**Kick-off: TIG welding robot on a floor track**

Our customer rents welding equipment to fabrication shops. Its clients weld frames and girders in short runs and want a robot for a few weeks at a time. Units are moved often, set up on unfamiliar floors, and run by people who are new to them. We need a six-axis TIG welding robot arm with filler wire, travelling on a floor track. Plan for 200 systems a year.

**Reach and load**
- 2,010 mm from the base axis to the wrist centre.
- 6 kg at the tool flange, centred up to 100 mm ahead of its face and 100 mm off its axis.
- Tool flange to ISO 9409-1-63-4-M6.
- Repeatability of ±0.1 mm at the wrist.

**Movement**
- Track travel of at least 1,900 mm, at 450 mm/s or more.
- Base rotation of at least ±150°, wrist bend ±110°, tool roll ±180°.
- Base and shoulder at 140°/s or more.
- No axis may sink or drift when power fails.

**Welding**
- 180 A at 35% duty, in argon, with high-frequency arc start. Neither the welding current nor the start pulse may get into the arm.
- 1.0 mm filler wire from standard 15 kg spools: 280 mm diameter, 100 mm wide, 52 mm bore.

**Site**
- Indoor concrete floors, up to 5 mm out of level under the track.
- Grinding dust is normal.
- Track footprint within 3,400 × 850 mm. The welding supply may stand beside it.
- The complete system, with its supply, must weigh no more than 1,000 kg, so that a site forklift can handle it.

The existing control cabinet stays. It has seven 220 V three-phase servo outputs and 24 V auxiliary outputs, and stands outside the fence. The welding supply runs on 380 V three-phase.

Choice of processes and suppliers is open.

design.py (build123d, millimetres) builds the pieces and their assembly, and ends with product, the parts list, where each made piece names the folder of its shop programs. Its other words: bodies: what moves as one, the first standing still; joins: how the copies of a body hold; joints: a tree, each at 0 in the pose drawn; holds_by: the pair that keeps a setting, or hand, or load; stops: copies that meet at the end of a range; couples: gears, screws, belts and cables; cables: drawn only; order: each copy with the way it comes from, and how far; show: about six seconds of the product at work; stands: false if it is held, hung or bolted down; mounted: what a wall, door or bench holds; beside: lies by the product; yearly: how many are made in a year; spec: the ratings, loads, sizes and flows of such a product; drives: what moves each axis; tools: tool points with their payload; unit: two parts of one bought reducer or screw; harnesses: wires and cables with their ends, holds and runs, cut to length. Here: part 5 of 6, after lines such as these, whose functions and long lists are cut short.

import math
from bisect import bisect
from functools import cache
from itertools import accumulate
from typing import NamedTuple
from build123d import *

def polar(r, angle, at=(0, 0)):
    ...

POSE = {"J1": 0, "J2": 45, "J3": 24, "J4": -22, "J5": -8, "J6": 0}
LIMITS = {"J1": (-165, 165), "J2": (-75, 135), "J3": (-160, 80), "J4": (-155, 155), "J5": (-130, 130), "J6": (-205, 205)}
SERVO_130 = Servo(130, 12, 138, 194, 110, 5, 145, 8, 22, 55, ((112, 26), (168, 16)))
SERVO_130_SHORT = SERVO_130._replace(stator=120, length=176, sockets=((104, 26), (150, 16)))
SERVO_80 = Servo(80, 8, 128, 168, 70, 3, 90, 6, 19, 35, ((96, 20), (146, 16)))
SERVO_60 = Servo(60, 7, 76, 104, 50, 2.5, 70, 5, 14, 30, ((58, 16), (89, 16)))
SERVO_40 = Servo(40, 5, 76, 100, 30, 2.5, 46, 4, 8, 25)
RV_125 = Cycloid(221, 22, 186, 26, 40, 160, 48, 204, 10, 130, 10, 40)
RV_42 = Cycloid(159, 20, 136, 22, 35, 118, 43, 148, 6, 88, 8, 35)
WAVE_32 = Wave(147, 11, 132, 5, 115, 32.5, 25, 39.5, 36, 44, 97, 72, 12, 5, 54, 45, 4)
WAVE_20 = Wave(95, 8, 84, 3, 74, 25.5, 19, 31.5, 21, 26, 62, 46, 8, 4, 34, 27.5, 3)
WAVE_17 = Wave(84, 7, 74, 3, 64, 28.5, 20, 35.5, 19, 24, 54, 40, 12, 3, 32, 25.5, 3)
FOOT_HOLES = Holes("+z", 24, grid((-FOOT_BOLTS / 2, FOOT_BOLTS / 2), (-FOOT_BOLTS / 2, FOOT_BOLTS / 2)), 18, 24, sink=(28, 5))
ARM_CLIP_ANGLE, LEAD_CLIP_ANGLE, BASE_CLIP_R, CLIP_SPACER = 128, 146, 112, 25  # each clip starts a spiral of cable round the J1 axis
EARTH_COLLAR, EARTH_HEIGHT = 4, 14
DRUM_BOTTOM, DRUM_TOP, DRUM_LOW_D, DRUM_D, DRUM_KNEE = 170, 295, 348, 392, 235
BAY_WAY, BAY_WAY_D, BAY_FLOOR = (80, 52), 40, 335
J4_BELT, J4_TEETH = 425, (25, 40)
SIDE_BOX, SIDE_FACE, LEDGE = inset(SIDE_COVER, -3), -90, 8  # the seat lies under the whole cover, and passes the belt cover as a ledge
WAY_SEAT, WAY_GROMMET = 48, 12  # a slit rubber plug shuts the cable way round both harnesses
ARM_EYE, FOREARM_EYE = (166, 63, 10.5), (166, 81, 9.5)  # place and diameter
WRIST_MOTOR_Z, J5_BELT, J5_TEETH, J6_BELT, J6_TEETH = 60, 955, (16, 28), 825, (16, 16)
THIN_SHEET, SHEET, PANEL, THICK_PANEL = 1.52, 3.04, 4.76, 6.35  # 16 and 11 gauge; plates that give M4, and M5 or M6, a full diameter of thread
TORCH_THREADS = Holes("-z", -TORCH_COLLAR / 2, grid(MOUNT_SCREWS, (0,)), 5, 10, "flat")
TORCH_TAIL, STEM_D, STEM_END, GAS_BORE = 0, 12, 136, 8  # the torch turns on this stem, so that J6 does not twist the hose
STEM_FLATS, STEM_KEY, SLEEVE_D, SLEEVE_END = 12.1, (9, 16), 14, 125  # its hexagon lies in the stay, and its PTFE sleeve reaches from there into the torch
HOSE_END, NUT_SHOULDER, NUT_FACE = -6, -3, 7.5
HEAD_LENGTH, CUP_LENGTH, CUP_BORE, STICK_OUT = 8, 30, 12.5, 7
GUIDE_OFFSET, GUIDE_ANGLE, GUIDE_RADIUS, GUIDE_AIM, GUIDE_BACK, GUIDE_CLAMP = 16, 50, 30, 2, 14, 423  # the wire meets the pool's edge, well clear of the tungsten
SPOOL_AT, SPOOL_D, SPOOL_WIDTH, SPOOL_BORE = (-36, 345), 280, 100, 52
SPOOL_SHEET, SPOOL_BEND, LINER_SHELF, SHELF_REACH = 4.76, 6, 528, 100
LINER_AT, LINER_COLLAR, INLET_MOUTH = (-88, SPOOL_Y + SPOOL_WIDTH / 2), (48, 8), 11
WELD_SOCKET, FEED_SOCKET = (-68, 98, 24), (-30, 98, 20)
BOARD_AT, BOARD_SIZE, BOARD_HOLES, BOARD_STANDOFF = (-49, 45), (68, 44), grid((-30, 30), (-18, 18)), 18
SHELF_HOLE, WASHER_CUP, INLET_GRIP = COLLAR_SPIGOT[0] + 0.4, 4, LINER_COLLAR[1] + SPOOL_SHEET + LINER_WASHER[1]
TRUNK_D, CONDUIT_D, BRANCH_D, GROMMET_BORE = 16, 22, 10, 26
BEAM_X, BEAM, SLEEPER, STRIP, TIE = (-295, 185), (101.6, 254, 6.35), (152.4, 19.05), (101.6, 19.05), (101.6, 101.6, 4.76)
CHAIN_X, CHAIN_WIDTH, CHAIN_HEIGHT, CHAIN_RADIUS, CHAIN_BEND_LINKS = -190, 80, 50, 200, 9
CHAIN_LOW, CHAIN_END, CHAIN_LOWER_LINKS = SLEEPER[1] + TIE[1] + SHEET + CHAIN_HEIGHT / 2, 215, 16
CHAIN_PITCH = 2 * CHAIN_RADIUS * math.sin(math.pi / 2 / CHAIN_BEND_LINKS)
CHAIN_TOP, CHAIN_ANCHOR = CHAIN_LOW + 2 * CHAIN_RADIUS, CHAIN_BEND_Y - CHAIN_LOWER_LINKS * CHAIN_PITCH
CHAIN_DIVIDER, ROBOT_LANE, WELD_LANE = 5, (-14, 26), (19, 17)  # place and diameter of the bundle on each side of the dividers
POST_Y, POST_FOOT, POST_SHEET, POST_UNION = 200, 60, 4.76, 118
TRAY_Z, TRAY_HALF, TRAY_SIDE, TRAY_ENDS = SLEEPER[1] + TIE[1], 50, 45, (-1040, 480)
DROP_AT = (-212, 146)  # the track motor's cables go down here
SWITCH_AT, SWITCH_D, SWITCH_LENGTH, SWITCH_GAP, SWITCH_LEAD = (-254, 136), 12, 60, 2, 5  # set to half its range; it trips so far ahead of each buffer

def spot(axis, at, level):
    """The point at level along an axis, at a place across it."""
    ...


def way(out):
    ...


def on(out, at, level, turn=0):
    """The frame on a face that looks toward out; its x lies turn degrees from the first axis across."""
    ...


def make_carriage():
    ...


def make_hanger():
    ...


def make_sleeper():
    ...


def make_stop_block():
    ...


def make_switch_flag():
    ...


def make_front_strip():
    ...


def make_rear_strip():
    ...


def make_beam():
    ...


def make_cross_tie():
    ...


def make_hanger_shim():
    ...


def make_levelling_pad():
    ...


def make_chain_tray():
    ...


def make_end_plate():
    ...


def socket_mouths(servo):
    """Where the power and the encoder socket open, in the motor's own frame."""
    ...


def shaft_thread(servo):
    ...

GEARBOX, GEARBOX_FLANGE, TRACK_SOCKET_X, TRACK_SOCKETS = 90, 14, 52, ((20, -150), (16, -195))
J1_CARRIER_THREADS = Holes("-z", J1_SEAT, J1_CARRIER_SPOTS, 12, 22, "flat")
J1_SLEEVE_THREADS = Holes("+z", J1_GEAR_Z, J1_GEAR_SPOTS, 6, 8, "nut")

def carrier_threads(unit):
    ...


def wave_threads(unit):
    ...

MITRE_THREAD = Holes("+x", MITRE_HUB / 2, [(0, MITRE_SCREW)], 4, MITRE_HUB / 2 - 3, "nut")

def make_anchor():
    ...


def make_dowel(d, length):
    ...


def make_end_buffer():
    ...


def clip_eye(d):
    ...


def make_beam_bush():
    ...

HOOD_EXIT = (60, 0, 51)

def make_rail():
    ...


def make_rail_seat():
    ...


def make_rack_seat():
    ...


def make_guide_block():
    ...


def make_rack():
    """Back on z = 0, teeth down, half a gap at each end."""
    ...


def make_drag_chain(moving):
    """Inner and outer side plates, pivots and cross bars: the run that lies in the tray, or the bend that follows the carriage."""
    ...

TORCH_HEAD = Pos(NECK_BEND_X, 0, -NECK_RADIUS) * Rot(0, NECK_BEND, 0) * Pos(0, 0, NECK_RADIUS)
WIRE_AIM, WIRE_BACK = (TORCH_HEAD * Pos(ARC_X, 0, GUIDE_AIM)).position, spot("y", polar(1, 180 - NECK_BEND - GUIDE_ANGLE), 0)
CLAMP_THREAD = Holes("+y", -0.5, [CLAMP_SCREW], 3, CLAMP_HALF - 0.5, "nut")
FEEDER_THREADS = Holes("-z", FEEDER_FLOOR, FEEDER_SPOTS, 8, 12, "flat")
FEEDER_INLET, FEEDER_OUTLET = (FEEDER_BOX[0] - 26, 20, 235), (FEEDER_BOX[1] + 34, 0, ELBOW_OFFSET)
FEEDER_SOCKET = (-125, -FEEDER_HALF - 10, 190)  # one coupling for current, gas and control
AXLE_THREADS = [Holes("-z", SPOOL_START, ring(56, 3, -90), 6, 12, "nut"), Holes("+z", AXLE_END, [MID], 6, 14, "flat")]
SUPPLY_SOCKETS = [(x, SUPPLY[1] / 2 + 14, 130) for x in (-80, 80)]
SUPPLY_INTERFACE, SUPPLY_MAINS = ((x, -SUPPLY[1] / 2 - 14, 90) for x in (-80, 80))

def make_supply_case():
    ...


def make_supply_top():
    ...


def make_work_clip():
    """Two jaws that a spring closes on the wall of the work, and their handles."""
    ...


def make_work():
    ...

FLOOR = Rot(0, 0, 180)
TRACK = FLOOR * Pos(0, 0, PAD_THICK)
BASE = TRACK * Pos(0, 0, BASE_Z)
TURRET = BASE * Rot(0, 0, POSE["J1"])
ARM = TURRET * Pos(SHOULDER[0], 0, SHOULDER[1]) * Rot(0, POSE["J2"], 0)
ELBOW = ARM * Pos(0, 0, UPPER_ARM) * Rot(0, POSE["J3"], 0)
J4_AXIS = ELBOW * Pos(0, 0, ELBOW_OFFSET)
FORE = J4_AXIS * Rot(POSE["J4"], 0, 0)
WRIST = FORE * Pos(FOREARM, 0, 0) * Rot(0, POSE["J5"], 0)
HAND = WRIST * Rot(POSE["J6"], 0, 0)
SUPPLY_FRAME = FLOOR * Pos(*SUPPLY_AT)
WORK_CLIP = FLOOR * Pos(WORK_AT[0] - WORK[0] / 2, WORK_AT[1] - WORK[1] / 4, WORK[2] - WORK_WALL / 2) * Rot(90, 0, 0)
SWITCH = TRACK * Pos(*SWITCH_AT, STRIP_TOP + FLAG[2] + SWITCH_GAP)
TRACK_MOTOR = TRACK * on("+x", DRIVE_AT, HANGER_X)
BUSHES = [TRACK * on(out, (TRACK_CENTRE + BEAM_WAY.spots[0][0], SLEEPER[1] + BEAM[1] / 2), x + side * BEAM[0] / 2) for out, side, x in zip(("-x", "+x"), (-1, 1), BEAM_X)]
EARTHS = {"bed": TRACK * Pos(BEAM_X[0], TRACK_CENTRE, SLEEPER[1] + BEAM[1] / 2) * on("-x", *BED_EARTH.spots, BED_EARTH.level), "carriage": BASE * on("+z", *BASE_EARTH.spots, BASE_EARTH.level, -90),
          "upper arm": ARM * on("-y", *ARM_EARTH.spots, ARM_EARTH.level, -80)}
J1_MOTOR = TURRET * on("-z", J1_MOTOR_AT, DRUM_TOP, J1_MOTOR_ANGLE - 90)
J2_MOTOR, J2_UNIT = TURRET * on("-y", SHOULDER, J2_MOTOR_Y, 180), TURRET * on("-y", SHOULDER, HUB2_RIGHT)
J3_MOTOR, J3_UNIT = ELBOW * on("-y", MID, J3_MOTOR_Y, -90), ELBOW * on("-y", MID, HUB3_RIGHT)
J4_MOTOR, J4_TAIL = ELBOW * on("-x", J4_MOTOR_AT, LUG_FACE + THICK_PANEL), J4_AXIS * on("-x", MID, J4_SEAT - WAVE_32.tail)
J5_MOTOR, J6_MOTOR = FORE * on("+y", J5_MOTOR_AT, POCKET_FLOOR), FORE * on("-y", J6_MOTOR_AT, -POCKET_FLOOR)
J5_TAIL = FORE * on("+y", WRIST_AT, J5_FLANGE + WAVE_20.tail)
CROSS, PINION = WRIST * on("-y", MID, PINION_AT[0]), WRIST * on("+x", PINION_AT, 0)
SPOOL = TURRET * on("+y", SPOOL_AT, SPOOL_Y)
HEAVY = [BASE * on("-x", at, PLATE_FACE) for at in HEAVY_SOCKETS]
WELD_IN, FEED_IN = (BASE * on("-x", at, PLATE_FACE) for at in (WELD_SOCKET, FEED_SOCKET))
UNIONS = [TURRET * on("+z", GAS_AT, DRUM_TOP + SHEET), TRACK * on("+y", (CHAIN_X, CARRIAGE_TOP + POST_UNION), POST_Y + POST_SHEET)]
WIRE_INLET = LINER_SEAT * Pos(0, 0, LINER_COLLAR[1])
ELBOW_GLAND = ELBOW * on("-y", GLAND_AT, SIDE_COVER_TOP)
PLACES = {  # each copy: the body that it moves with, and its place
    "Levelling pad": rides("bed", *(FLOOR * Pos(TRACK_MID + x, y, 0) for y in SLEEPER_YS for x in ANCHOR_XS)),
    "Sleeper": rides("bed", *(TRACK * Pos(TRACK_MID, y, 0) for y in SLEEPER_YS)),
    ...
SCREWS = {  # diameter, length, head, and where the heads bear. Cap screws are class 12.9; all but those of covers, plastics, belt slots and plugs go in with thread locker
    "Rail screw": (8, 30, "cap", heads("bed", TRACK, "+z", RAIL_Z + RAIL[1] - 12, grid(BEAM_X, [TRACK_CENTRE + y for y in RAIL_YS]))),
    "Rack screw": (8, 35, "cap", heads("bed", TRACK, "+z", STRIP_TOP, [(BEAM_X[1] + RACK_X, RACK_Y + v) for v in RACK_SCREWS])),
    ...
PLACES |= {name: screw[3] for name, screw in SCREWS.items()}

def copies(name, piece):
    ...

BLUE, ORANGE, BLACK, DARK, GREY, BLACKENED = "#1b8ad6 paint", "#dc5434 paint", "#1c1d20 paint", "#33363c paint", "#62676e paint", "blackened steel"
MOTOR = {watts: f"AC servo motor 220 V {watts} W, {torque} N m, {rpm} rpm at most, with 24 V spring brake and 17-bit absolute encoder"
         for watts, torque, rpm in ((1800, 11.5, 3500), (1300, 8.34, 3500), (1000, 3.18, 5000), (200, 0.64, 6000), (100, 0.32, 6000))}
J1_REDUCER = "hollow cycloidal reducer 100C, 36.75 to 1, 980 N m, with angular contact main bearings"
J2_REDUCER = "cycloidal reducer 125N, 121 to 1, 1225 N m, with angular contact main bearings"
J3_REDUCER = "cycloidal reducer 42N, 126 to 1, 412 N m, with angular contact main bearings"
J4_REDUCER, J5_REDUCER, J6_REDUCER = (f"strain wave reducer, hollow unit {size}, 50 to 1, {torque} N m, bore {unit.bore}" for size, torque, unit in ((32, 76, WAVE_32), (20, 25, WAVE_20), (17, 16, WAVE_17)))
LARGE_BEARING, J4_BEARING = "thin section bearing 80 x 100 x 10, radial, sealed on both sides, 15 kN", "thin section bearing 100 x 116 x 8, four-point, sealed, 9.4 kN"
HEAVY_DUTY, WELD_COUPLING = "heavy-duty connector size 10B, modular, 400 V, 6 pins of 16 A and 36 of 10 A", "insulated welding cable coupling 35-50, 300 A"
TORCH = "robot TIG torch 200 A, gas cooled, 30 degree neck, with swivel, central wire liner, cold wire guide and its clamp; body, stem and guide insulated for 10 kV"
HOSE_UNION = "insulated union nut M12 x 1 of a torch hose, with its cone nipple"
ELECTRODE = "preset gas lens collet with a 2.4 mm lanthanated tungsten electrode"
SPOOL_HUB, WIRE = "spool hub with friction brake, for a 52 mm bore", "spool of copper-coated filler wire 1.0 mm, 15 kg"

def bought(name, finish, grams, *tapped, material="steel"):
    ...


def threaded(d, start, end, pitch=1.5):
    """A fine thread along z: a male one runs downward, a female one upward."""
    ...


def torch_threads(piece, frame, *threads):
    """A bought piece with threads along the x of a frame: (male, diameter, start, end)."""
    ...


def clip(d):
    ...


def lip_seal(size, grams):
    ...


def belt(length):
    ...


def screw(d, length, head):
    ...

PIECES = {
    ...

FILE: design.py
    "Heavy hood": bought(HEAVY_DUTY, "zinc steel", 190, material="aluminium A380"),
    "Locking lever": bought("spring clip that locks a size 10B hood", "steel", 16, material="stainless steel 304"),
    "Weld socket": bought(WELD_COUPLING, "brass", 90, material="brass C360") | threaded(WELD_SOCKET[2], 0, -11.7),
    "Weld socket nut": bought("lock nut M24 x 1.5", "brass", 10, material="brass C360") | threaded(WELD_SOCKET[2], 0, 5),
    "Weld plug": bought(WELD_COUPLING, "black rubber", 110, material="brass C360"),
    "Feeder socket": bought("M17 panel socket, screened, 7 pins", "nickel", 35, material="brass C360") | threaded(FEED_SOCKET[2], 0, -11.7),
    "Feeder socket nut": bought("lock nut M20 x 1.5", "nickel", 8, material="brass C360") | threaded(FEED_SOCKET[2], 0, 5),
    "Standoff": {"bought": f"STANDOFF M3x{BOARD_STANDOFF}"},
    "Clip spacer": bought("spacer sleeve 6.4 x 14 x 25", "zinc steel", 24),
    "Clip pillar": bought("hexagon pillar M6 x 25, tapped through", "zinc steel", 12) | threaded(6, 0, CLIP_SPACER, 1),
    "Trunk clip": clip(TRUNK_D),
    "Branch clip": clip(BRANCH_D),
    "Conduit clip": clip(CONDUIT_D),
    "J1 carrier": bought(J1_REDUCER, "steel", 11000, J1_CARRIER_THREADS),
    "J1 case": bought(J1_REDUCER, "steel", 7400),
    "J1 sleeve": bought(J1_REDUCER, "steel", 1600, J1_SLEEVE_THREADS),
    "J1 O ring": {"bought": "ORING 205x3"},
    "Motor O ring": {"bought": "ORING 105x2.5"},
    "Carrier O ring": {"bought": "ORING 120x2"},
    "Hub O ring": {"bought": "ORING 20x2"},
    "Tube O ring": {"bought": "ORING 70x2"},
    "J1 seal": lip_seal("70 x 85 x 8", 25),
    "Large outer ring": bought(LARGE_BEARING, "steel", 100),
    "Large inner ring": bought(LARGE_BEARING, "steel", 55),
    "Lead grommet": bought("rubber cable bush for a 32 mm hole", "black rubber", 8, material="rubber"),
    "Bay grommet": bought("slit rubber diaphragm grommet for a 40 mm hole", "black rubber", 11, material="rubber"),
    "Hose bush": bought("rubber cable bush for a 62 mm hole", "black rubber", 60, material="rubber"),
    "Wire inlet": bought("liner coupling M14 x 1.5 with a hardened bell mouth", "nickel", 50) | threaded(14, 0, -INLET_GRIP - 7),
    "Union": bought("bulkhead quick coupling M14 x 1.5", "nickel", 35, material="brass C360") | threaded(14, 0, -11.7),
    "Union nut": bought("lock nut M14 x 1.5", "nickel", 5, material="brass C360") | threaded(14, 0, 5),
    "J1 motor": bought(MOTOR[1300], BLACK, 6000),
    "J2 motor": bought(MOTOR[1800], BLACK, 7000),
    "J1 rotor": bought(MOTOR[1300], "steel", 2600, shaft_thread(SERVO_130)),
    "J2 rotor": bought(MOTOR[1800], "steel", 3000, shaft_thread(SERVO_130)),
    "Main key": bought("parallel key DIN 6885 A 6 x 6 x 40", "steel", 11),
    "Buffer": bought("polyurethane rubber stop sleeve 35 x 26 for a 25 mm pin", "black rubber", 15, material="rubber"),
    "J2 case": bought(J2_REDUCER, BLUE, 5600),
    "J2 carrier": bought(J2_REDUCER, BLACKENED, 11800, carrier_threads(RV_125)),
    "J2 input gear": bought(J2_REDUCER, "steel", 440),
    "J2 O ring": {"bought": "ORING 181x3"},
    "J2 seal": lip_seal("40 x 62 x 8", 20),
    "J3 case": bought(J3_REDUCER, BLUE, 2000),
    "J3 carrier": bought(J3_REDUCER, BLACKENED, 4300, carrier_threads(RV_42)),
    "J3 input gear": bought(J3_REDUCER, "steel", 280),
    "J3 O ring": {"bought": "ORING 131x3"},
    "J3 seal": lip_seal("35 x 50 x 7", 12),
    "J3 motor": bought(MOTOR[1000], BLACK, 2600),
    "J3 rotor": bought(MOTOR[1000], "steel", 1000, shaft_thread(SERVO_80)),
    "J3 key": bought("parallel key DIN 6885 A 6 x 6 x 22", "steel", 6),
    "Conduit gland": bought("conduit gland M32 x 1.5 with face seal", "black plastic", 22, material="PA6") | threaded(32, 0, -11),
    "Conduit gland nut": bought("lock nut M32 x 1.5", "black plastic", 3, material="PA6") | threaded(32, 0, 5),
    "J4 motor": bought(MOTOR[200], BLACK, 1000),
    "J4 rotor": bought(MOTOR[200], "steel", 300),
    "J4 belt": belt(J4_BELT),
    "J4 unit": bought(J4_REDUCER, "steel", 2600),
    "J4 wave generator": bought(J4_REDUCER, "steel", 400, wave_threads(WAVE_32)[1]),
    "J4 output": bought(J4_REDUCER, "steel", 850, wave_threads(WAVE_32)[0]),
    "J4 outer ring": bought(J4_BEARING, "steel", 85),
    "J4 inner ring": bought(J4_BEARING, "steel", 45),
    "J4 snap ring": bought("external circlip without lugs for a 100 mm shaft, 1.5 thick", BLACKENED, 11, material="spring steel") | {"flexible": True},
    "Wrist motor": bought(MOTOR[100], BLACK, 500),
    "Wrist rotor": bought(MOTOR[100], "steel", 150),
    "J5 belt": belt(J5_BELT),
    "J6 belt": belt(J6_BELT),
    "J5 unit": bought(J5_REDUCER, "steel", 938),
    "J5 wave generator": bought(J5_REDUCER, "steel", 120, wave_threads(WAVE_20)[1]),
    "J5 output": bought(J5_REDUCER, "steel", 276, wave_threads(WAVE_20)[0]),
    "J6 seal": lip_seal("18 x 24 x 3", 1.3),
    "Sealing cap": bought("rubber-coated sealing cap 22 x 4, NBR", "black rubber", 2, material="rubber NBR"),
    "Circlip": bought("internal circlip DIN 472 24 x 1.2", BLACKENED, 1.4, material="spring steel") | {"flexible": True},
    "Small outer ring": {"bought": "BEARING 6901"},
    "Small inner ring": {"bought": "BEARING 6901"},
    "Mitre gear": bought("mitre gear module 1, 20 teeth, bore 8, hardened", BLACKENED, 17, MITRE_THREAD),
    "J6 unit": bought(J6_REDUCER, "steel", 720),
    "J6 wave generator": bought(J6_REDUCER, "steel", 100, wave_threads(WAVE_17)[1]),
    "J6 output": bought(J6_REDUCER, "steel", 220, wave_threads(WAVE_17)[0]),
    "Flange dowel": {"bought": "ISO2338 6x16"},
    "Torch body": torch_threads(bought(TORCH, "nickel", 800, TORCH_THREADS, material="brass C360"), TORCH_HEAD, (False, 8, 1, HEAD_LENGTH)),
    "Torch stem": torch_threads(bought(TORCH, "copper", 75, material="copper"), Pos(), (True, STEM_D, TORCH_TAIL, STEM_KEY[0])),
    "Stem sleeve": bought(TORCH, "white plastic", 9, material="PTFE"),
    "Torch liner": bought(TORCH, "white plastic", 4, material="PTFE"),
    "Guide bush": bought(TORCH, "white plastic", 0.7, material="PTFE"),
    "Hose nipple": bought(HOSE_UNION, "copper", 3, material="copper"),
    "Hose nut": bought(HOSE_UNION, "black plastic", 12, material="brass C360") | threaded(STEM_D, 0, NUT_FACE - NUT_SHOULDER - 1, 1),
    "Guide clamp": bought(TORCH, "nickel", 17, CLAMP_THREAD, material="brass C360"),
    "Wire guide": bought(TORCH, "brass", 28, material="brass C260"),
    "Collet": torch_threads(bought(ELECTRODE, "copper", 10, material="copper"), Pos(), (True, 8, 1, HEAD_LENGTH), (True, 12, HEAD_LENGTH, HEAD_LENGTH + 10)),
    "Electrode": {"bought": ELECTRODE, "material": "tungsten", "finish": "steel"},
    "Gas cup": torch_threads(bought("alumina gas cup no. 8, 12.5 mm bore", "#e8d8cc paint", 12, material="ceramic"), Pos(), (False, 12, HEAD_LENGTH, HEAD_LENGTH + 10)),
    "Feeder": bought("robot wire feeder 24 V 60 W, four rolls, with gas valve", "#38393c paint", 6000, FEEDER_THREADS),
    "Spool axle": bought(SPOOL_HUB, "zinc steel", 690, *AXLE_THREADS),
    "Spool hub": bought(SPOOL_HUB, "black plastic", 210, material="PA6-GF30") | threaded(48, SPOOL_WIDTH + 12, SPOOL_WIDTH - 2, 3),
    "Spool nut": bought("hand nut M48 x 3 for a spool hub", "black plastic", 45, material="PA6-GF30") | threaded(48, SPOOL_WIDTH, SPOOL_WIDTH + 13, 3),
    "Spool": bought(WIRE, "#2a2b30 plastic", 700, material="PS"),
    "Wire coil": bought(WIRE, "copper", 15000),
    "Washer": {"bought": "ISO7089 M6"},
    "Disc washer": {"bought": "NYLON M4"},
} | {name: screw(*sizes[:3]) for name, sizes in SCREWS.items()}


# ---- Joints and order of assembly
def point(frame, *at):
    return [round(v, 3) for v in (frame * Pos(*at)).position]


def heading(frame, out):
    return [round(v, 6) for v in (frame * Pos(way(out))).position - frame.position]


def named(name, *numbers):
    return [f"{name}-{k}" for k in numbers or range(1, len(PLACES[name]) + 1)]


def hinge(name, parent, frame, out, moves=None):
    joint = {"name": name, "type": "hinge", "on": parent, "moves": moves or name, "at": point(frame, 0, 0, 0), "axis": heading(frame, out)}
    return joint | ({"range": [limit - POSE[name] for limit in LIMITS[name]]} if name in LIMITS else {})


def put(what, frame=TRACK, out="+z", travel=400):
    """A step: copies or a group, which come from a way of that frame. A name without a number is its first copy."""
    return {"put": [n if n[0] == "@" or "-" in n else f"{n}-1" for n in what.split(", ")], "from": heading(frame, out), "travel": travel}


def each(name, *numbers, travel=120):
    """Steps for copies that come along their own z, one step for each way."""
    steps = {}
    for k in numbers or range(1, len(PLACES[name]) + 1):
        steps.setdefault(tuple(heading(PLACES[name][k - 1][1], "+z")), []).append(f"{name}-{k}")
    return [{"put": names, "from": list(toward), "travel": travel} for toward, names in steps.items()]


def led(names, frame, *moves):
    """A step with several straight moves (way, distance), from the place outward."""
    return {"put": names, "path": [[v * length for v in heading(frame, out)] for out, length in moves]}


def bench(name, steps, frame=TRACK, out="+z", travel=400):
    return [{"group": name, "steps": steps}, put("@" + name, frame, out, travel)]


def stretched(name):
    return {"put": [name], "in_place": "opened"}  # an O-ring is stretched over its pilot


def motor_steps(joint, key, frame, gear, *then):
    return [put(f"{joint} motor, {joint} rotor"), put(key, frame, "+x"), put(gear, frame), *then]


def wrist_motor_steps(k, frame):
    return [*bench(f"wrist motor {k}", [put(f"Wrist motor-{k}, Wrist rotor-{k}"), put(f"Wrist motor plate-{k}", frame), *each("Wrist motor screw", 2 * k - 1, 2 * k),
                                        put(f"Small pulley-{k}", frame), *each("Pulley set screw", k)], frame), *each("Wrist tension screw", 2 * k - 1, 2 * k)]


def shaft_steps(name, k, frame, outer):
    """outer: the end of the shaft from which its second bearing comes."""
    bearings = [put(f"Small outer ring-{n}, Small inner ring-{n}", frame, out) for n, out in ((2 * k, outer), (2 * k - 1, "-z"))]
    return bench(name.lower(), [put(name), *bearings, put(f"Mitre gear-{k}", frame, "-z"), *each("Mitre set screw", k)], frame)


ARM_ORDER = [  # on a stand that leaves the sole open; J1 begins upside down
    *bench("waist", [
        put("Turret"), put("J1 seal", TURRET, "-z"),
        # the sleeve's bearing is warmed to 80 C and pressed on by its inner ring; its outer ring then slides into the turret with retaining compound
        *bench("J1 reducer", [put("J1 case, J1 carrier, J1 sleeve"), stretched("J1 O ring-1"), put("Centre gear"), *each("Centre gear screw"),
                              put("Large outer ring-1, Large inner ring-1")], TURRET, "-z"),
        *each("J1 case screw"), *each("Stop pin", 1), *each("Buffer", 1), put("Carrier O ring", BASE, "-z"), put("Base", BASE, "-z"), *each("J1 carrier screw", travel=160),
        put("Tube O ring", BASE, "-z"), put("J1 cable tube", BASE, "-z"), *each("J1 tube screw"), *each("Drain plug"), put("Lead grommet"), put("Bay grommet"), put("Rating plate", BASE, "-x")]),
    put("Motor O ring"), *bench("J1 drive", motor_steps("J1", "Main key-1", J1_MOTOR, "J1 pinion", put("End washer", J1_MOTOR), *each("J1 end screw"))), *each("J1 motor screw", travel=240),
    put("J2 seal", TURRET, "+y"), *each("Grease plug", 1, 2, travel=250),
    *bench("J2 reducer", [put("J2 case, J2 carrier"), stretched("J2 O ring-1")], J2_UNIT), *each("J2 case screw", travel=250),
    *bench("J2 drive", motor_steps("J2", "Main key-2", J2_MOTOR, "J2 input gear", *each("J2 end screw")), TURRET, "+y"), *each("J2 motor screw", travel=240),
    *bench("upper arm", [put("Upper arm"), *each("Stop pin", 2, 3), *each("Buffer", 2, 3), *each("Hub O ring"), *each("Grease plug", 5, 6), *each("Earth stud", 3)], ARM, "-y"), *each("J2 output screw", travel=160),
    *bench("elbow", [
        put("Elbow housing"), put("J3 seal", ELBOW, "+y"), *each("Grease plug", 3, 4),
        *bench("J3 reducer", [put("J3 case, J3 carrier"), stretched("J3 O ring-1")], J3_UNIT), *each("J3 case screw"),
        *bench("J3 drive", motor_steps("J3", "J3 key", J3_MOTOR, "J3 input gear", *each("J3 end screw")), ELBOW, "+y"), *each("J3 motor screw", travel=220),
        put("J4 unit, J4 output, J4 wave generator", ELBOW, "+x"), put("J4 nose", ELBOW, "+x"), *each("J4 case screw"),
        *bench("J4 drive", [put("J4 motor, J4 rotor"), put("J4 motor plate", J4_MOTOR), *each("J4 motor screw"), put("J4 motor pulley", J4_MOTOR), *each("J4 set screw")], ELBOW, "+x"),
        *each("J4 plate screw", travel=140), put("J4 belt", ELBOW, "-x"), put("J4 pulley", J4_TAIL), *each("J4 pulley screw")], ELBOW, "+y"),
    *each("J3 output screw", travel=160),
    *bench("forearm tube", [put("Forearm tube"), put("J4 hub", FORE, "-x"), *each("Hub screw"), *(put(part, FORE, "-x") for part in ("J4 tube bush", "J4 outer ring, J4 inner ring", "J4 snap ring")),
                            *each("Flange dowel", 2)], FORE, "+x"), *each("J4 output screw", travel=340),
    put("Belt cover", ELBOW, "-x"), *each("Belt cover screw"), put("J4 cable tube", ELBOW, "-x"), *each("J4 tube screw"),
    put("Feeder bracket", ELBOW), *each("Feeder bracket screw", travel=220), put("Feeder", ELBOW), *each("Feeder screw"),
    # the harnesses are threaded while base and forearm stand open; each clip is then closed round its bundle and screwed down
    put("Elbow grommet", ELBOW, "-y"), put("Elbow gasket", ELBOW, "-y"),
    *bench("elbow cover", [put("Elbow cover"), *each("Conduit gland"), *each("Conduit gland nut")], ELBOW, "-y"), *each("Elbow cover screw"),
    *each("Clip spacer"), *each("Trunk clip", 1, 2), *each("Spacer screw"), *each("Branch clip", 1, travel=200), *each("Clip screw", 7, travel=200),
    *each("Conduit clip", 2, 3), *each("Trunk clip", 4, 5), *each("Branch clip", 2), *each("Clip screw", 2, 3, 5, 6, 8), *each("Locking nut", 7),
    {"group": "forearm clip", "steps": [put("Clip pillar"), *each("Branch clip", 3), *each("Clip screw", 9)]}, led(["@forearm clip"], FORE, ("-z", 10), ("+x", 200)), *each("Pillar screw"),
    put("Outlet grommet", TURRET, "-y"),
    *bench("outlet plate", [put("Outlet plate"), *each("Conduit clip", 1), *each("Trunk clip", 3), *each("Clip screw", 1, 4)], TURRET, "-y"), *each("Outlet screw"),
    *bench("fork", [  # trunnion, wrist plate, J6 reducer and tool flange go on with flange sealant
        put("Fork"), *each("Cheek plug"), put("Hose bush", FORE, "+x", 500), put("J5 unit, J5 output, J5 wave generator", FORE, "+y"), *each("J5 case screw"),
        {"group": "wrist body", "steps": [put("Wrist body"), put("J5 spigot", WRIST, "+y"), *each("Sealing cap"), *each("J6 seal"), *each("Wrist plug")]}, led(["@wrist body"], WRIST, ("-y", 2), ("+x", 300)),
        *(led([name], WRIST, ("-y", 24), ("+z", 200)) for name in named("J5 output screw")), led(["Swivel stay-1"], WRIST, ("-x", 10), ("+z", 200)),
        *(led([name], WRIST, ("-x", 25), (side, 200)) for name, side in zip(named("Stay screw"), ("-z", "+z"))),
        put("Trunnion", CROSS), *each("Trunnion screw"), put("Large outer ring-2, Large inner ring-2", CROSS),
        *shaft_steps("Pinion shaft", 2, PINION, "-z"), *shaft_steps("Cross shaft", 1, CROSS, "+z"), put("Circlip", CROSS),
        *bench("J6 reducer", [put("J6 unit, J6 output, J6 wave generator"), put("Wrist plate", WRIST, "-x"), *each("J6 case screw"), put("J6 gear", WRIST, "-x"), *each("J6 gear screw")], WRIST, "+x"),
        *each("Wrist plate screw"), *bench("tool flange", [put("Tool flange"), put("J6 tube", HAND, "-x"), *each("Flange dowel", 1)], HAND, "+x"), *each("J6 output screw")], FORE, "+x"),
    *each("Fork screw"), *wrist_motor_steps(1, J5_MOTOR), *wrist_motor_steps(2, J6_MOTOR),
    *each("Window plate"), *each("Window screw"), put("J5 belt", FORE, "+y"), put("J5 pulley", J5_TAIL), *each("J5 pulley screw"), put("J6 belt", CROSS), put("Small pulley-3", CROSS), *each("Pulley set screw", 3),
    put("Left cover", FORE, "+y"), put("Right cover", FORE, "-y"), *each("Fork cover screw"),
    *bench("connector plate", [
        put("Connector plate"), put(", ".join(named("Standoff")), BASE, "-x"), *each("Heavy socket"), *each("Socket screw"), *each("Weld socket"), *each("Weld socket nut"),
        *each("Feeder socket"), *each("Feeder socket nut"), *each("Battery board"), *each("Board screw"), *each("Cell hatch"), *each("Hatch screw")], BASE, "-x"),
    *each("Plate screw"), *each("Earth stud", 2),
    *bench("turret lid", [put("Turret lid"), *each("Union", 1), *each("Union nut", 1)], travel=100), *each("Lid screw", travel=60), put("Sole plate", BASE, "-z"), *each("Sole screw"),
]

ORDER = [
    # the bed is welded, stress-relieved, painted, levelled and anchored; then its seats are cast on bare steel
    *each("Sleeper"), *each("Cross tie"), *each("Beam", travel=300), put("Rear strip"), put("Front strip"), *each("Switch flag"), put("Chain tray"), put("End plate-1", TRACK, "-y"), put("End plate-2", TRACK, "+y"),
    put(", ".join(named("Levelling pad")), TRACK, "-z", 50), *each("Levelling screw"), *each("Anchor screw", travel=320), *each("Earth stud", 1), *each("Beam bush"),
    {"put": named("Rail seat") + named("Rack seat"), "in_place": "poured"}, *each("Rail"), *each("Rail screw"),
    led(["Rack-1"], TRACK, ("-x", 80), ("+z", 200)), *each("Rack screw"), put("Guide block-1, Guide block-3", TRACK, "+y", 900), put("Guide block-2, Guide block-4", TRACK, "+y", 500),
    {"group": "track drive", "steps": [put("Hanger"), put("Track motor, Track pinion", TRACK, "-x"), *each("Gearbox screw")]}, led(["@track drive"], TRACK, ("-x", 40), ("+z", 300)),
    put("Hanger shim"), *bench("carriage", [put("Carriage"), *each("Limit switch"), *each("Switch nut")]), *each("Block screw"), *each("Hanger screw"),
    *each("Base dowel", 2, 3), *each("Diamond pin", 2, 3), *each("Riser"), *each("Riser screw"), *each("Base dowel", 1), *each("Diamond pin", 1),
    *(step for k in (1, 2) for step in bench(f"stop {k}", [put(f"Stop block-{k}"), *each("End buffer", k)])), *each("Stop screw"),
    # the finished arm is craned onto the risers
    *bench("arm", ARM_ORDER), *(led([name], BASE, ("+z", 55), ("+x" if x > 0 else "-x", 400)) for name, (x, _) in zip(named("Base screw"), FOOT_HOLES.spots)),
    *each("Heavy hood"), put("Locking lever-1, Locking lever-3", BASE, "+y", 60), led(named("Locking lever", 2, 4), BASE, ("-y", 6), ("-x", 100)), *each("Weld plug"),
    *bench("chain post", [put("Chain post"), *each("Union", 2), *each("Union nut", 2)], TRACK, "+y"), *each("Post screw", travel=60),
    {"put": ["Chain run-1", "Chain bend-1"], "in_place": "threaded"},  # laid in and snapped together link by link
    *each("Chain screw"), *each("Locking nut", 1, 2, 3, 4, 5, 6, travel=40),
    # welding equipment
    *bench("spool holder", [put("Spool bracket"), put("Spool back", SPOOL), *each("Disc washer"), *each("Disc screw"), put("Spool axle, Spool hub", SPOOL), *each("Axle screw"),
                            *each("Liner collar"), *each("Wire inlet"), *each("Liner washer", travel=30), *each("Union nut", 3, travel=30)], SPOOL),
    *each("Spool bracket screw", travel=160), put("Spool, Wire coil", SPOOL), put("Spool nut", SPOOL), put("Spool guard", SPOOL), *each("Washer", 5, travel=160), *each("Guard screw", travel=160),
    put("Torch mount", HAND, "+x", 100), *each("Washer", 1, 2, 3, 4), *each("Mount screw"),
    *bench("torch", [put("Torch body, Torch stem, Stem sleeve, Torch liner, Guide bush-1, Guide bush-2, Wire guide, Guide clamp"),
                     *(put(part, HAND * TORCH_HEAD, "+x") for part in ("Collet, Electrode", "Gas cup")), *each("Guide screw")], HAND, "+x", 190),
    *each("Torch screw"), led(["Hose nipple-1", "Hose nut-1"], WRIST, ("-x", 15), ("+z", 200)),
    put("Supply case, Supply top"), put("Work", TRACK, "+y"), led(["Work clip-1"], TRACK, ("-x", 40), ("+z", 300)),
]

JOINS = [
    *([f"Beam-{k}", other, "weld"] for k in (1, 2) for other in named("Sleeper") + named("Cross tie") + named("End plate")),  # MAG fillet welds
    ["Beam-1", "Rear strip-1", "weld"], ["Beam-2", "Front strip-1", "weld"], *(["Chain tray-1", tie, "weld"] for tie in named("Cross tie", 1, 2, 3)),
    *([flag, "Rear strip-1", "weld"] for flag in named("Switch flag")), ["Work clip-1", "Work-1", "clamp"],
    ["Rail seat-1", "Rear strip-1", "glue"], ["Rail seat-2", "Front strip-1", "glue"], ["Rack seat-1", "Front strip-1", "glue"],  # the resin bonds as it sets
    *([pin, part, "press"] for pin, *parts in zip(named("Stop pin"), ("Turret-1", "Upper arm-1", "Upper arm-1"), named("Buffer")) for part in parts),
    *([pin, part, "press"] for kind, riser in zip(("Base dowel", "Diamond pin"), named("Riser")) for pin, part in zip(named(kind), (riser, "Carriage-1", "Carriage-1"))),
    ["Flange dowel-1", "Tool flange-1", "press"], ["Flange dowel-2", "Forearm tube-1", "press"],
    *([f"Beam bush-{k}", f"Beam-{k}", "press"] for k in (1, 2)), *([standoff, "Connector plate-1", "press"] for standoff in named("Standoff")),  # the standoffs clinch themselves
    *([f"{part}-1", "Turret-1", "press"] for part in ("J1 seal", "J2 seal", "Lead grommet", "Bay grommet")), ["J3 seal-1", "Elbow housing-1", "press"], ["Elbow grommet-1", "Elbow housing-1", "press"],
    *([f"{part}-1", "Wrist body-1", "press"] for part in ("J5 spigot", "Sealing cap", "J6 seal")), ["J6 tube-1", "Tool flange-1", "press"], ["Hose bush-1", "Fork-1", "press"],
    *([lever, f"Heavy {half}-{k // 2 + 1}", "clamp"] for k, lever in enumerate(named("Locking lever")) for half in ("socket", "hood")),  # each swings on the socket and over centre on the hood
    ["Large inner ring-1", "J1 sleeve-1", "press"], ["Large outer ring-1", "Turret-1", "glue"], ["Large outer ring-2", "Fork-1", "glue"], ["Large inner ring-2", "Trunnion-1", "press"],
    *(["Guide clamp-1", part, "clamp"] for part in ("Torch body-1", "Guide bush-2")), ["Guide bush-1", "Torch body-1", "press"],
    ["Rating plate-1", "Base-1", "glue"], ["Outlet grommet-1", "Turret-1", "glue"],  # self-adhesive; bedded in sealant
    ["J4 inner ring-1", "J4 hub-1", "press"], ["J4 tube bush-1", "J4 hub-1", "press"],
    *([f"Small outer ring-{k}", "Trunnion-1" if k < 3 else "Wrist body-1", "glue"] for k in (1, 2, 3, 4)),  # glue: anaerobic retaining compound
    *([f"Small inner ring-{k}", "Cross shaft-1" if k < 3 else "Pinion shaft-1", "press"] for k in (1, 2, 3, 4)),
]

# ---- Wiring
# The controller cabinet is not drawn. Its rails and outputs reach the robot through the drag chain:
#   220 V three-phase from seven servo drives: J1 8 A, J2 11 A, J3 4.6 A, track 3 A, J4 1.6 A, J5 and J6 1 A, three times that for seconds; power cable, upper hood
#   24 V from the brake board, one output a brake, 0.3 to 0.9 A; power cable
#   5 V and RS-485 from each drive to its encoder, 0.15 A; screened encoder cable, lower hood
#   3.6 V from the battery board in the base to the six turn counters, 20 microamps each; encoder cables of the arm
#   24 V from the welding supply to the feeder's motor (2.5 A), its tacho and the gas valve (0.3 A); feeder cable of three screened pairs
#   24 V to the limit switch of the track, whose input stops that drive; sensor cable
#   welding current, 200 A at 35% duty, electrode negative; 25 mm2 lead and return
#   380 V three-phase and earth to the welding supply, 10 A, from an isolator and fuses of its own; mains lead
#   24 V from the cabinet to the supply's robot interface: arc start, gas, arc established, 0 to 10 V for current and wire speed, and two stop channels; control cable
#   protective earth to each motor, and by wires of their own to studs on the bed, the base and the upper arm; each encoder's screen has a pin of its own and is earthed at its drive
# Argon comes to the supply from a bottle and regulator, which are not drawn. The robot works inside a fence.
# The gate switch and the stop buttons on pendant and cabinet open two contactors ahead of the drives, drop all brakes, and by the two stop channels end the arc and the wire feed.
# The drives sense a collision of the torch by their currents and stop.
AXES = {  # motor, its frame and size, its power plug, wire and current
    1: ("J1 motor-1", J1_MOTOR, SERVO_130_SHORT, "M23 6", "AWG18", 8), 2: ("J2 motor-1", J2_MOTOR, SERVO_130, "M23 6", "AWG14", 11),
    3: ("J3 motor-1", J3_MOTOR, SERVO_80, "M17 6", "AWG20", 4.6), 4: ("J4 motor-1", J4_MOTOR, SERVO_60, "M12 power 6", "AWG22", 1.6),
    5: ("Wrist motor-1", J5_MOTOR, SERVO_40, "Micro-Fit 2x3", "AWG24", 1), 6: ("Wrist motor-2", J6_MOTOR, SERVO_40, "Micro-Fit 2x3", "AWG24", 1)}
POWER_CORES = {"U": "red", "V": "white", "W": "black", "PE": "green-yellow", "brake+": "orange", "brake-": "blue"}
ENCODER_CORES = {"5V": "red", "0V": "black", "D+": "blue", "D-": "violet"}
FEEDER_CORES = {"feed+": ("red", 2.5), "feed-": ("black", 2.5), "valve+": ("brown", 0.3), "valve-": ("blue", 0.3), "tacho+": ("white", 0.02), "tacho-": ("grey", 0.02), "feeder screen": ("drain", 0)}
CONTROL_CORES = {"24V": "red", "0V": "blue", "arc start": "green", "gas on": "yellow", "arc established": "grey", "current set": "pink", "wire set": "violet", "set 0V": "black",
                 "stop A+": "white", "stop A-": "brown", "stop B+": "orange", "stop B-": "grey"}
WELD_WIRE = ("25 mm2 silicone rope-lay torsion wire black", 118)
# J1 and J4 are crossed by a tube on the axis and a free loop round it, which winds up and unwinds and lets the twist spread
# From clip to clip the bundles are twisted by 165 degrees a metre at most over J1, and the thinner one by 185 over J4; their wires lie loose in the braid.
SPIRAL_STEP = 45


def end(copy, by, frame, at, out, **more):
    return {"on": copy, "by": by, "at": point(frame, *at), "out": heading(frame, out)} | more


def hold(frame, at, along, **what):
    return {"at": point(frame, *at), "along": heading(frame, along)} | what


def clipped(name, number, d):
    return hold(PLACES[name][number - 1][1], clip_eye(d), "+y", by=f"{name}-{number}")


def chain_holds(lane):
    return {"anchor": hold(TRACK, (CHAIN_X + lane[0], CHAIN_ANCHOR, CHAIN_LOW), "+y", by="Chain run-1"), "post": hold(TRACK, (CHAIN_X + lane[0], CHAIN_END, CHAIN_TOP), "+y", by="Chain bend-1")}


def earth_end(body):
    return end(f"Earth stud-{list(EARTHS).index(body) + 1}", "ring M6", EARTHS[body], (0, 0, EARTH_COLLAR), "-x", row=heading(EARTHS[body], "+z"))


def past(frame, *points):
    return [point(frame, *p) for p in points]


def spiral(start, radii, heights):
    """Points of a free spiral in the hollow of the base, clockwise from a clip at the angle start."""
    return past(BASE, *((*polar(r, start - SPIRAL_STEP * k), z) for k, (r, z) in enumerate(zip(radii, heights), 1)))


def in_grommet(eye):
    return hold(ELBOW, spot("y", eye, SIDE_FACE + WAY_GROMMET / 2), "+y", by="Elbow grommet-1", after="Elbow grommet-1")


def motor_ends(k):
    copy, frame, servo, plug = AXES[k][:4]
    plugs = (plug, "M12 8" if servo.sockets else "Micro-Fit 2x4")
    more = {"row": heading(frame, "+x")} if servo.sockets else {"row": heading(frame, "+y"), "exit": heading(FORE, "-x"), "after": f"@wrist motor {k - 4}"}
    return {f"{kind}{k}": end(copy, by, frame, at, "+y" if servo.sockets else "-z", keyed="coded and labelled by axis", fitted_in_place=k > 2, **more) for kind, by, at in zip("me", plugs, socket_mouths(servo))}


def power_wires(k, start, first, finish, last=0):
    """The six wires of a motor. first, last: how many pins come before them at each end."""
    size, amps = AXES[k][4:]
    loads = [(size, amps)] * 3 + [(size if k < 3 else "AWG18", 0)] + [("AWG22" if k == 4 else "AWG24", 0.9 if k < 3 else 0.4)] * 2
    return [[f"J{k} {net}", f"{start}.{first + pin}", f"{finish}.{last + pin}", f"{gauge} PTFE 600 V {colour}", load] for pin, ((net, colour), (gauge, load)) in enumerate(zip(POWER_CORES.items(), loads), 1)]


def encoder_cable(k, start, first, finish, last=0):
    """Three pairs, and a seventh pin for the screen."""
    cores = [(f"J{k} {net}", colour) for net, colour in ENCODER_CORES.items()] + [("VBAT", "brown"), ("GND", "white"), (f"J{k} screen", "drain")]
    return {"kind": "6x0.14 twisted-pair screened robot cable", "d": 4.5, "from": start, "to": finish,
            "cores": [[net, str(first + pin), str(last + pin), colour, 0.15 if pin < 3 else 0.01] for pin, (net, colour) in enumerate(cores, 1)]}


def elbow_pair(out, other):
    """One half of the two plug pairs under the elbow cover, where the forearm's harness parts from the arm's."""
    return {name: {"by": by, "body": "elbow", "at": point(ELBOW, PAIR_AT[0], y, PAIR_AT[1]), "out": heading(ELBOW, out), "row": heading(ELBOW, "+x"), "mates": f"{other}.{name}", "fitted_in_place": True}
            for name, by, y in (("wrist power", "Micro-Fit 2x6", SIDE_FACE - 24), ("wrist signal", "Micro-Fit 2x7", SIDE_FACE - 9))}


def feeder_cable(start, finish):
    """Motor, valve and tacho each have a twisted pair with a screen of its own. The screens go through on a seventh pin, and are earthed at the supply."""
    return {"kind": "6x0.5 twisted-pair screened robot cable, each pair screened", "d": 7.2, "from": start, "to": finish,
            "cores": [[net, str(pin), str(pin), *core] for pin, (net, core) in enumerate(FEEDER_CORES.items(), 1)]}


def gas_hose(start, finish):
    return {"kind": "red PU hose 6x4", "d": 6, "from": start, "to": finish}

def drawn(body, frame, *stations):
    """Points of a drawn cable, each with its direction, on a body."""
    return [[body, point(frame, *at), point(Rot(*frame.orientation), *toward)] for at, toward in stations]


def coil(body, start, finish, d, turns):
    """A helix between two points."""
    axis, quarters = Vector(finish) - Vector(start), 4 * turns
    rise = axis.length / quarters
    return drawn(body, Plane(start, axis.cross(way("+z")), axis).location, *(((*polar(d / 2, 90 * k), rise * k), (*polar(d / 2, 90 * k + 90), rise * 2 / math.pi)) for k in range(quarters)))


UNDER_THE_COVER, PAIR_AT = [(160, -106, 185), (146, -112, 110), (152, -116, 72)], (204, 160)
ARM_HARNESS = {
    "name": "Arm", "after": "@elbow cover",
    # the inserts have crimp contacts in several rows, of which only the phases of J1 and J2 are rated 16 A
    "ends": {name: end(f"Heavy socket-{k + 1}", "spring", HEAVY[k], (0, 0, -8), "-z", row=heading(BASE, "+y"), pitch=1.4, amps=16, fitted_in_place=True) for k, name in enumerate(("power", "signal"))}
    | {"battery": {"board": "Battery board-1", "ref": "J1", "fitted_in_place": True}, "earth": earth_end("upper arm")} | motor_ends(1) | motor_ends(2) | motor_ends(3) | motor_ends(4) | elbow_pair("+z", "Forearm"),
    "holds": {"base": clipped("Trunk clip", 1, TRUNK_D), "gland": hold(ELBOW_GLAND, (0, 0, 8), "+z", by="Conduit gland-1"), "shoulder": clipped("Branch clip", 1, BRANCH_D), "way": in_grommet(ARM_EYE)}
    | {name: clipped("Conduit clip", k, CONDUIT_D) for k, name in enumerate(("outlet", "low", "high"), 1)},
    "runs": [
        {"via": ["power", 240, *past(BASE, (-205, 36, 70), (-160, 50, 48)), "base"], "cover": "sleeve"},
        {"via": ["signal", 235, *past(BASE, (-195, 56, 40), (-140, 62, 38)), "base"], "cover": "ties"}, {"via": ["battery", 145, *past(BASE, (-212, -30, 36), (-212, 15, 42)), "signal"], "cover": "twisted"},
        {"via": ["base", 1000, *spiral(ARM_CLIP_ANGLE, (122, 117, 112, 104, 92, 74, 46), (38, 26, 16, 14, 14, 18, 36)), *past(BASE, (8, 14, 110), (4, 6, 205), (36, 34, 250), (*BAY_WAY, 300)), "shoulder"], "cover": "braid"},
        {"via": ["shoulder", 95, "m1"], "cover": "sleeve"}, ["shoulder", 170, *past(TURRET, (58, 48, 430)), "e1"],
        {"via": ["shoulder", 150, *past(TURRET, (82, 62, 386), (104, 100, 346)), "m2"], "cover": "sleeve"}, ["shoulder", 230, *past(TURRET, (76, 80, 400), (88, 146, 372), (116, 168, 366)), "e2"],
        {"via": ["base", 1185, *spiral(ARM_CLIP_ANGLE, (134, 133, 128, 120, 108, 90, 60), (36, 24, 16, 16, 16, 16, 26)), *past(BASE, (-12, 6, 110), (-4, 6, 205)), *past(TURRET, (-36, -44, 258), (-66, -120, 252), (-52, -195, 248)), "outlet"], "cover": "braid"},
        {"via": ["outlet", 530, *past(TURRET, (115, -223, 262), (212, -222, 365), (222, -205, 500)), "low"], "cover": "grey conduit 16"},
        {"via": ["low", 505, *past(ARM, (-110, -172, 420)), "high"], "cover": "grey conduit 16"},
        ["low", 115, "earth"],
        {"via": ["high", 640, *past(ARM, (-50, -205, 750), (20, -245, 880)), *past(ELBOW, (130, -235, 200)), "gland"], "cover": "grey conduit 16"},
        {"via": ["gland", 225, *past(ELBOW, *UNDER_THE_COVER), "way"], "cover": "sleeve"},
        {"via": ["way", 290, *past(ELBOW, (162, -20, 60), (135, 52, 30), (118, 84, -36)), "m3"], "cover": "sleeve"}, ["way", 330, *past(ELBOW, (160, -20, 66), (150, 70, 40), (108, 130, -26)), "e3"],
        {"via": ["way", 305, *past(ELBOW, (176, -20, 68), (178, 60, 80), (208, 145, 96)), "m4"], "cover": "sleeve"}, ["way", 325, *past(ELBOW, (174, -20, 62), (180, 60, 66), (236, 140, 92)), "e4"],
        {"via": ["gland", 100, *past(ELBOW, (186, -108, 216)), "wrist power"], "cover": "sleeve"}, ["gland", 100, *past(ELBOW, (184, -106, 214)), "wrist signal"]],
    "wires": [wire for k in AXES for wire in power_wires(k, "power", 6 * (k - 1), *((f"m{k}", 0) if k < 5 else ("wrist power", 6 * (k - 5))))]
    + [["PE", "power.37", "earth.1", "AWG14 PTFE 600 V green-yellow"]]
    + [wire for k in AXES for wire in (["VBAT", f"battery.{k}", f"signal.{7 * k - 2}", "AWG26 red", 0.01], ["GND", f"battery.{k + 6}", f"signal.{7 * k - 1}", "AWG26 black", 0.01])],
    "cables": [encoder_cable(k, "signal", 7 * (k - 1), *((f"e{k}", 0) if k < 5 else ("wrist signal", 7 * (k - 5)))) for k in AXES]}

FOREARM_HARNESS = {
    "name": "Forearm", "after": "J4 cable tube-1",
    "ends": elbow_pair("-z", "Arm") | motor_ends(5) | motor_ends(6),
    "holds": {"way": in_grommet(FOREARM_EYE), "rim": clipped("Branch clip", 2, BRANCH_D), "forearm": clipped("Branch clip", 3, BRANCH_D)},
    "runs": [
        *({"via": [name, length, *past(ELBOW, (188, -114, 100)), "way"], "cover": "braid"} for name, length in (("wrist power", 110), ("wrist signal", 105))),
        {"via": ["way", 215, *past(ELBOW, (162, -20, 80), (135, 40, 84)), "rim"], "cover": "braid"},
        {"via": ["rim", 865, *past(J4_AXIS, (12, 92, -88), (-12, 148, -62), (-28, 166, -4), (-32, 120, 36), (-12, 52, 28), (30, 14, 12), (76, 6, 7), (220, 6, 7)), "forearm"], "cover": "braid"},
        *({"via": ["forearm", 152, name], "cover": "sleeve"} for name in ("m5", "e5")), *({"via": ["forearm", 226, *past(FORE, (560, 20, 20), (596, 44, 46)), name], "cover": "sleeve"} for name in ("m6", "e6"))],
    "wires": [wire for k in (5, 6) for wire in power_wires(k, "wrist power", 6 * (k - 5), f"m{k}")],
    "cables": [encoder_cable(k, "wrist signal", 7 * (k - 5), f"e{k}") for k in (5, 6)]}

WELDING_LEAD = {
    "name": "Welding lead", "after": "Feeder-1",
    "ends": {"current": end("Weld socket-1", "screw", WELD_IN, (0, 0, -PANEL - 7), "-z", amps=300, mm2=50), "control": end("Feeder socket-1", "solder", FEED_IN, (0, 0, -PANEL - 7), "-z", pitch=2.5),
             "gas": end("Union-1", "fitting", UNIONS[0], (0, 0, -SPOOL_SHEET - 7), "-z"), "feeder": end("Feeder-1", "mould", ELBOW, FEEDER_SOCKET, "-z")},  # a screwed central coupling
    "holds": {name: clipped("Trunk clip", k, TRUNK_D) for k, name in enumerate(("base", "outlet", "low", "high"), 2)}
    | {"lid": hold(TURRET * on("+z", (-70, -165), DRUM_TOP + SHEET, 240), (0, 0, 3.2), "+x", by="tape", on="Turret lid-1")},  # a tie on an adhesive mount
    "runs": [
        {"via": ["current", 260, *past(BASE, (-185, -52, 50), (-118, -8, 48)), "base"], "cover": "sleeve"}, ["control", 245, *past(BASE, (-185, -16, 50), (-118, 8, 48)), "base"],
        {"via": ["base", 1135, *spiral(LEAD_CLIP_ANGLE, (92, 89, 85, 78, 66, 44), (42, 32, 22, 18, 22, 42)), *past(BASE, (0, -16, 120)), *past(TURRET, (13, -16, 270), (13, -16, 305), (-30, -70, 375), (-125, -180, 360), (-120, -246, 305)), "outlet"], "cover": "sleeve"},
        ["gas", 385, *past(TURRET, (-110, -34, 250), (-30, -24, 250), (1, -16, 280), (1, -16, 302), (-18, -52, 320)), "lid", 155, *past(TURRET, (-100, -230, 290)), "outlet"],
        {"via": ["outlet", 740, *past(TURRET, (90, -256, 240), (220, -262, 340), (280, -258, 540)), "low"], "cover": "sleeve"},
        {"via": ["low", 298, *past(ARM, (-62, -241, 500)), "high"], "cover": "sleeve"},
        {"via": ["high", 860, *past(ARM, (-300, -225, 630), (-310, -170, 740), (-130, -110, 860)), "feeder"], "cover": "sleeve"}],
    "wires": [["electrode", "current.1", "feeder.8", *WELD_WIRE]],
    "cables": [feeder_cable("control", "feeder"), gas_hose("gas", "feeder")]}

TORCH_HOSE = {
    "name": "Torch hose", "after": "Hose nut-1",
    "ends": {"feeder": end("Feeder-1", "fitting", ELBOW, FEEDER_OUTLET, "+x", fitted_in_place=True, amps=300, mm2=50),  # screwed central couplings
             "torch": end("Torch stem-1", "mould", WRIST, (HOSE_END, 0, 0), "-x", drawn="Hose nut-1")},
    "runs": [{"via": ["feeder", 1155, *past(J4_AXIS, (80, -3, -4), (220, -3, -4)), *past(FORE, (450, 0, 10), (620, 0, -15), (810, -5, 100)), "torch"], "cover": "sleeve"}],
    "wires": [["electrode", "feeder.1", "torch.1", *WELD_WIRE]],
    "cables": [gas_hose("feeder", "torch"), {"kind": "PTFE liner hose 4x2", "d": 4, "from": "feeder", "to": "torch"}]}

IN_THE_CHAIN = {"via": ["anchor", round((CHAIN_LOWER_LINKS + 1) * CHAIN_PITCH + math.pi * CHAIN_RADIUS), "post"], "chain": True}
TRACK_HARNESS = {
    "name": "Track",
    "ends": {"cabinet": {"by": "open", "at": point(BUSHES[0], 0, 0, 100), "out": heading(BUSHES[0], "-z")},
             **{name: end(f"Heavy socket-{k}", "heavy-duty 42", HEAVY[k - 1], HOOD_EXIT, "+x", drawn=f"Heavy hood-{k}", amps=16, keyed="coding pins", fitted_in_place=True) for k, name in enumerate(("power", "signal"), 1)},
             "bed earth": earth_end("bed"), "carriage earth": earth_end("carriage"), "limit": end("Limit switch-1", "lead", SWITCH, (0, 0, SWITCH_LENGTH), "+z"),
             **{name: end("Track motor-1", by, TRACK_MOTOR, (TRACK_SOCKET_X, 0, z), "+x") for name, by, (_, z) in zip(("m7", "e7"), ("M17 6", "M12 8"), TRACK_SOCKETS)}},
    "holds": chain_holds(ROBOT_LANE),
    "runs": [
        {"via": ["cabinet", 570, *past(BUSHES[0], (0, 0, 0), (0, 0, -BEAM[0])), *past(TRACK, (CHAIN_X + ROBOT_LANE[0], TRAY_ENDS[0] - 30, CHAIN_LOW)), "anchor"], "cover": "ties"}, IN_THE_CHAIN,
        ["post", 292, *past(BASE, (-238, 156, 140), (-300, 185, 122)), "power"], ["post", 325, *past(BASE, (-215, 150, 95), (-280, 185, 45)), "signal"],
        ["post", 505, *past(TRACK, (-205, 150, 500), (*DROP_AT, 346), (-130, 175, 235)), "m7"], ["post", 465, *past(TRACK, (-205, 150, 500), (*DROP_AT, 346), (-160, 155, 235)), "e7"],
        ["post", 240, *past(TRACK, (-225, 145, 500)), "limit"], ["cabinet", 135, "bed earth"], ["post", 145, "carriage earth"]],
    "wires": [["PE", f"cabinet.{k}", f"{body} earth.1", "4 mm2 flex green-yellow"] for k, body in enumerate(("bed", "carriage"), 1)],
    "cables": [{"kind": kind, "d": d, "from": "cabinet", "to": name, "amps": amps} for kind, d, name, amps in (
        ("ready-made motor and brake chain cable", 16, "power", 11), ("ready-made screened encoder chain cable", 11, "signal", 0.9),
        ("ready-made servo chain cable", 6.7, "m7", 3), ("ready-made screened encoder chain cable", 4.5, "e7", 0.15), ("ready-made sensor chain cable", 4, "limit", 0.02))]}

OVER_THE_BOX = [(-215, 140, 150), (-310, 115, 145)]
WELDING_FEED = {
    "name": "Welding feed",
    "ends": {"supply": end("Supply case-1", "mould", SUPPLY_FRAME, SUPPLY_SOCKETS[0], "+y", fitted_in_place=True),  # a plug each for current, control and gas
             "current": end("Weld socket-1", "screw", WELD_IN, (0, 0, 62), "+z", drawn="Weld plug-1", amps=300, mm2=50), "control": end("Feeder socket-1", "M17 7", FEED_IN, (0, 0, 16), "+z"),
             "gas": end("Union-2", "fitting", UNIONS[1], (0, 0, -SPOOL_SHEET - 7), "-z")},
    "holds": chain_holds(WELD_LANE),
    "runs": [
        {"via": ["supply", 910, *past(BUSHES[1], (0, 0, 90), (0, 0, 0), (0, 0, -310)), *past(TRACK, *((CHAIN_X + WELD_LANE[0] + 12, TRAY_ENDS[0] + y, CHAIN_LOW) for y in (-30, 100))), "anchor"], "cover": "sleeve"}, IN_THE_CHAIN,
        ["post", 490, *past(BASE, *OVER_THE_BOX, (-400, 10, 135), (-385, -62, 102)), "current"], ["post", 450, *past(BASE, *OVER_THE_BOX, (-395, 40, 138), (-385, -22, 104)), "control"],
        ["post", 150, *past(TRACK, (CHAIN_X + WELD_LANE[0], POST_Y - 45, CHAIN_TOP - 45)), "gas"]],
    "wires": [["electrode", "supply.8", "current.1", *WELD_WIRE]],
    "cables": [feeder_cable("supply", "control"), gas_hose("supply", "gas")]}


def floor_lead(name, far, socket, by, length, **cable):
    """A cable from the back of the welding supply that goes on along the floor."""
    x, y, _ = socket
    return {"name": name, "runs": [["supply", length, far]], "cables": [{"from": "supply", "to": far} | cable],
            "ends": {"supply": end("Supply case-1", by, SUPPLY_FRAME, socket, "-y"), far: {"by": "open", "at": point(SUPPLY_FRAME, x, y - 450, cable["d"] / 2 + 1), "out": heading(SUPPLY_FRAME, "+y")}}}


SUPPLY_CONTROL = floor_lead("Supply control", "cabinet", SUPPLY_INTERFACE, "M23 16", 405, kind="12x0.5 screened cable", d=9.5,
                            cores=[[net, str(pin), str(pin), colour, 0.1] for pin, (net, colour) in enumerate(CONTROL_CORES.items(), 1)] + [["screen", "13", "13", "drain", 0]])
MAINS_LEAD = floor_lead("Supply mains", "isolator", SUPPLY_MAINS, "lead", 468, kind="4x2.5 rubber mains cable", d=13,
                        cores=[[net, str(pin), str(pin), *core] for pin, (net, core) in enumerate({"L1": ("brown", 10), "L2": ("black", 10), "L3": ("grey", 10), "PE": ("green-yellow", 0)}.items(), 1)])

WORK_RETURN = {
    "name": "Work return",
    "ends": {"supply": end("Supply case-1", "screw", SUPPLY_FRAME, SUPPLY_SOCKETS[1], "+y", amps=300, mm2=50), "work": end("Work clip-1", "screw", WORK_CLIP, (-120, -31, 0), "-y", amps=300, mm2=50)},
    "runs": [{"via": ["supply", 1175, *past(FLOOR, (560, -1130, 110), (545, -980, 7), (445, -460, 7), (430, -210, 7)), "work"], "dressed": True}],
    "wires": [["work", "supply.1", "work.1", *WELD_WIRE]]}

HARNESSES = [ARM_HARNESS, FOREARM_HARNESS, WELDING_LEAD, TORCH_HOSE, TRACK_HARNESS, WELDING_FEED, SUPPLY_CONTROL, MAINS_LEAD, WORK_RETURN]
COIL = past(BASE, (-150, 235, 198), (-214, 150, 215), (-222, 50, 290))
CABLES = [  # the filler wire, its free Bowden liner, and the bought spring hose that takes the gas across J1, whose coils stretch evenly
    {"d": 1, "finish": "copper", "through": drawn("turret", TURRET, (spot("y", polar(SPOOL_D / 2 - 7, 155, SPOOL_AT), LINER_AT[1]), (1, 0, 2))) + drawn("turret", WIRE_INLET, *(((0, 0, z), (0, 0, 1)) for z in (-INLET_GRIP - 3, 20)))},
    {"d": 1, "finish": "copper", "through": drawn("hand", HAND, *((WIRE_AIM + WIRE_BACK * back, -WIRE_BACK) for back in (GUIDE_BACK + 4, 0)))},
    {"d": 14, "finish": "black rubber", "through": drawn("turret", WIRE_INLET, ((0, 0, 20), (0, 0, 1)))
     + drawn("turret", TURRET, ((-84, 262, 700), (0, 0, 1)), ((-160, 155, 828), (-3, -4, 0)), ((-190, 0, 790), (2, -4, -1)), ((-10, -90, 855), (5, 0, 4)))
     + drawn("upper arm", TURRET, ((450, -50, 1260), (10, 1, 9))) + drawn("elbow", ELBOW, ((-410, 10, 130), (0, 0, 1)), (FEEDER_INLET, (1, 0, 0)))},
    {"d": 8, "finish": "#e0404c plastic", "through": drawn("carriage", UNIONS[1], ((0, 0, 20), (0, 0, 1))) + drawn("carriage", BASE, ((-130, 262, 120), (0, 0, 1)))
     + coil("carriage", *COIL[:2], 40, 4) + coil("turret", *COIL[1:], 40, 3) + drawn("turret", TURRET, ((-172, -6, 352), (1, -1, 0))) + drawn("turret", UNIONS[0], ((0, 0, 20), (0, 0, -1)))}]

WELD_PATH = [  # seconds, arc on, track, J1 to J6: a seam along each edge of the girder
    (0.45, True, 0, -0.8, -4.2, 8.4, -4.9, -4, 0), (0.45, True, 0, -1.8, -7.9, 15.8, -11.6, -7.3, 0), (0.45, True, 0, -3.4, -11.1, 22.4, -20.8, -10.1, 0),
    (0.8, False, 150, 25, -42, 20, -20, 12, 30), (1.1, False, 500, 2, -16, -3, 62, 72, 205), (0.4, False, 500, 1.3, -1.2, 11.5, 99.8, 53.2, 205),
    (0.5, True, 500, 1.4, 5.4, -3.1, 80.7, 60.7, 205), (0.5, True, 500, 1.9, 11, -15.2, 71.2, 66.7, 205),
    (0.6, False, 350, -12, -12, -20, 16, 77, 140), (0.9, False, 0, 0.8, -10.7, 3.1, 5.3, 7.3, 0), (0.4, False, 0, 0, 0, 0, 0, 0, 0)]
SPOOL_TURNS = accumulate(-12 * arc for _, arc, *_ in WELD_PATH)
SHOW = [{"move": dict(zip(("track", *POSE), values), spool=turn), "seconds": seconds, "steady": arc} for (seconds, arc, *values), turn in zip(WELD_PATH, SPOOL_TURNS)]

if __name__ == "__main__":
    assembly = Compound(children=[
        *copies("Levelling pad", make_levelling_pad()),  # Levelling pad
        *copies("Sleeper", make_sleeper()),  # Sleeper
        *copies("Anchor screw", make_anchor()),  # Anchor screw
        *copies("Cross tie", make_cross_tie()),  # Cross tie
        *copies("Beam", make_beam()),  # Beam
        *copies("Beam bush", make_beam_bush()),  # Beam bush
        *copies("Rear strip", make_rear_strip()),  # Rear strip
        *copies("Front strip", make_front_strip()),  # Front strip
        *copies("End plate", make_end_plate()),  # End plate
        *copies("Chain tray", make_chain_tray()),  # Chain tray
        *copies("Switch flag", make_switch_flag()),  # Switch flag
        *copies("Rail seat", make_rail_seat()),  # Rail seat
        *copies("Rack seat", make_rack_seat()),  # Rack seat
        *copies("Rail", make_rail()),  # Rail
        *copies("Rack", make_rack()),  # Rack
        *copies("Stop block", make_stop_block()),  # Stop block
        *copies("End buffer", make_end_buffer()),  # End buffer
        *copies("Chain run", make_drag_chain(moving=False)),  # Chain run
        *copies("Chain bend", make_drag_chain(moving=True)),  # Chain bend
        *copies("Supply case", make_supply_case()),  # Supply case
        *copies("Supply top", make_supply_top()),  # Supply top
        *copies("Work", make_work()),  # Work
        *copies("Work clip", make_work_clip()),  # Work clip
        *copies("Guide block", make_guide_block()),  # Guide block
        *copies("Carriage", make_carriage()),  # Carriage
        *copies("Hanger", make_hanger()),  # Hanger
        *copies("Hanger shim", make_hanger_shim()),  # Hanger shim
        *copies("Limit switch", make_dowel(SWITCH_D, SWITCH_LENGTH)),  # Limit switch
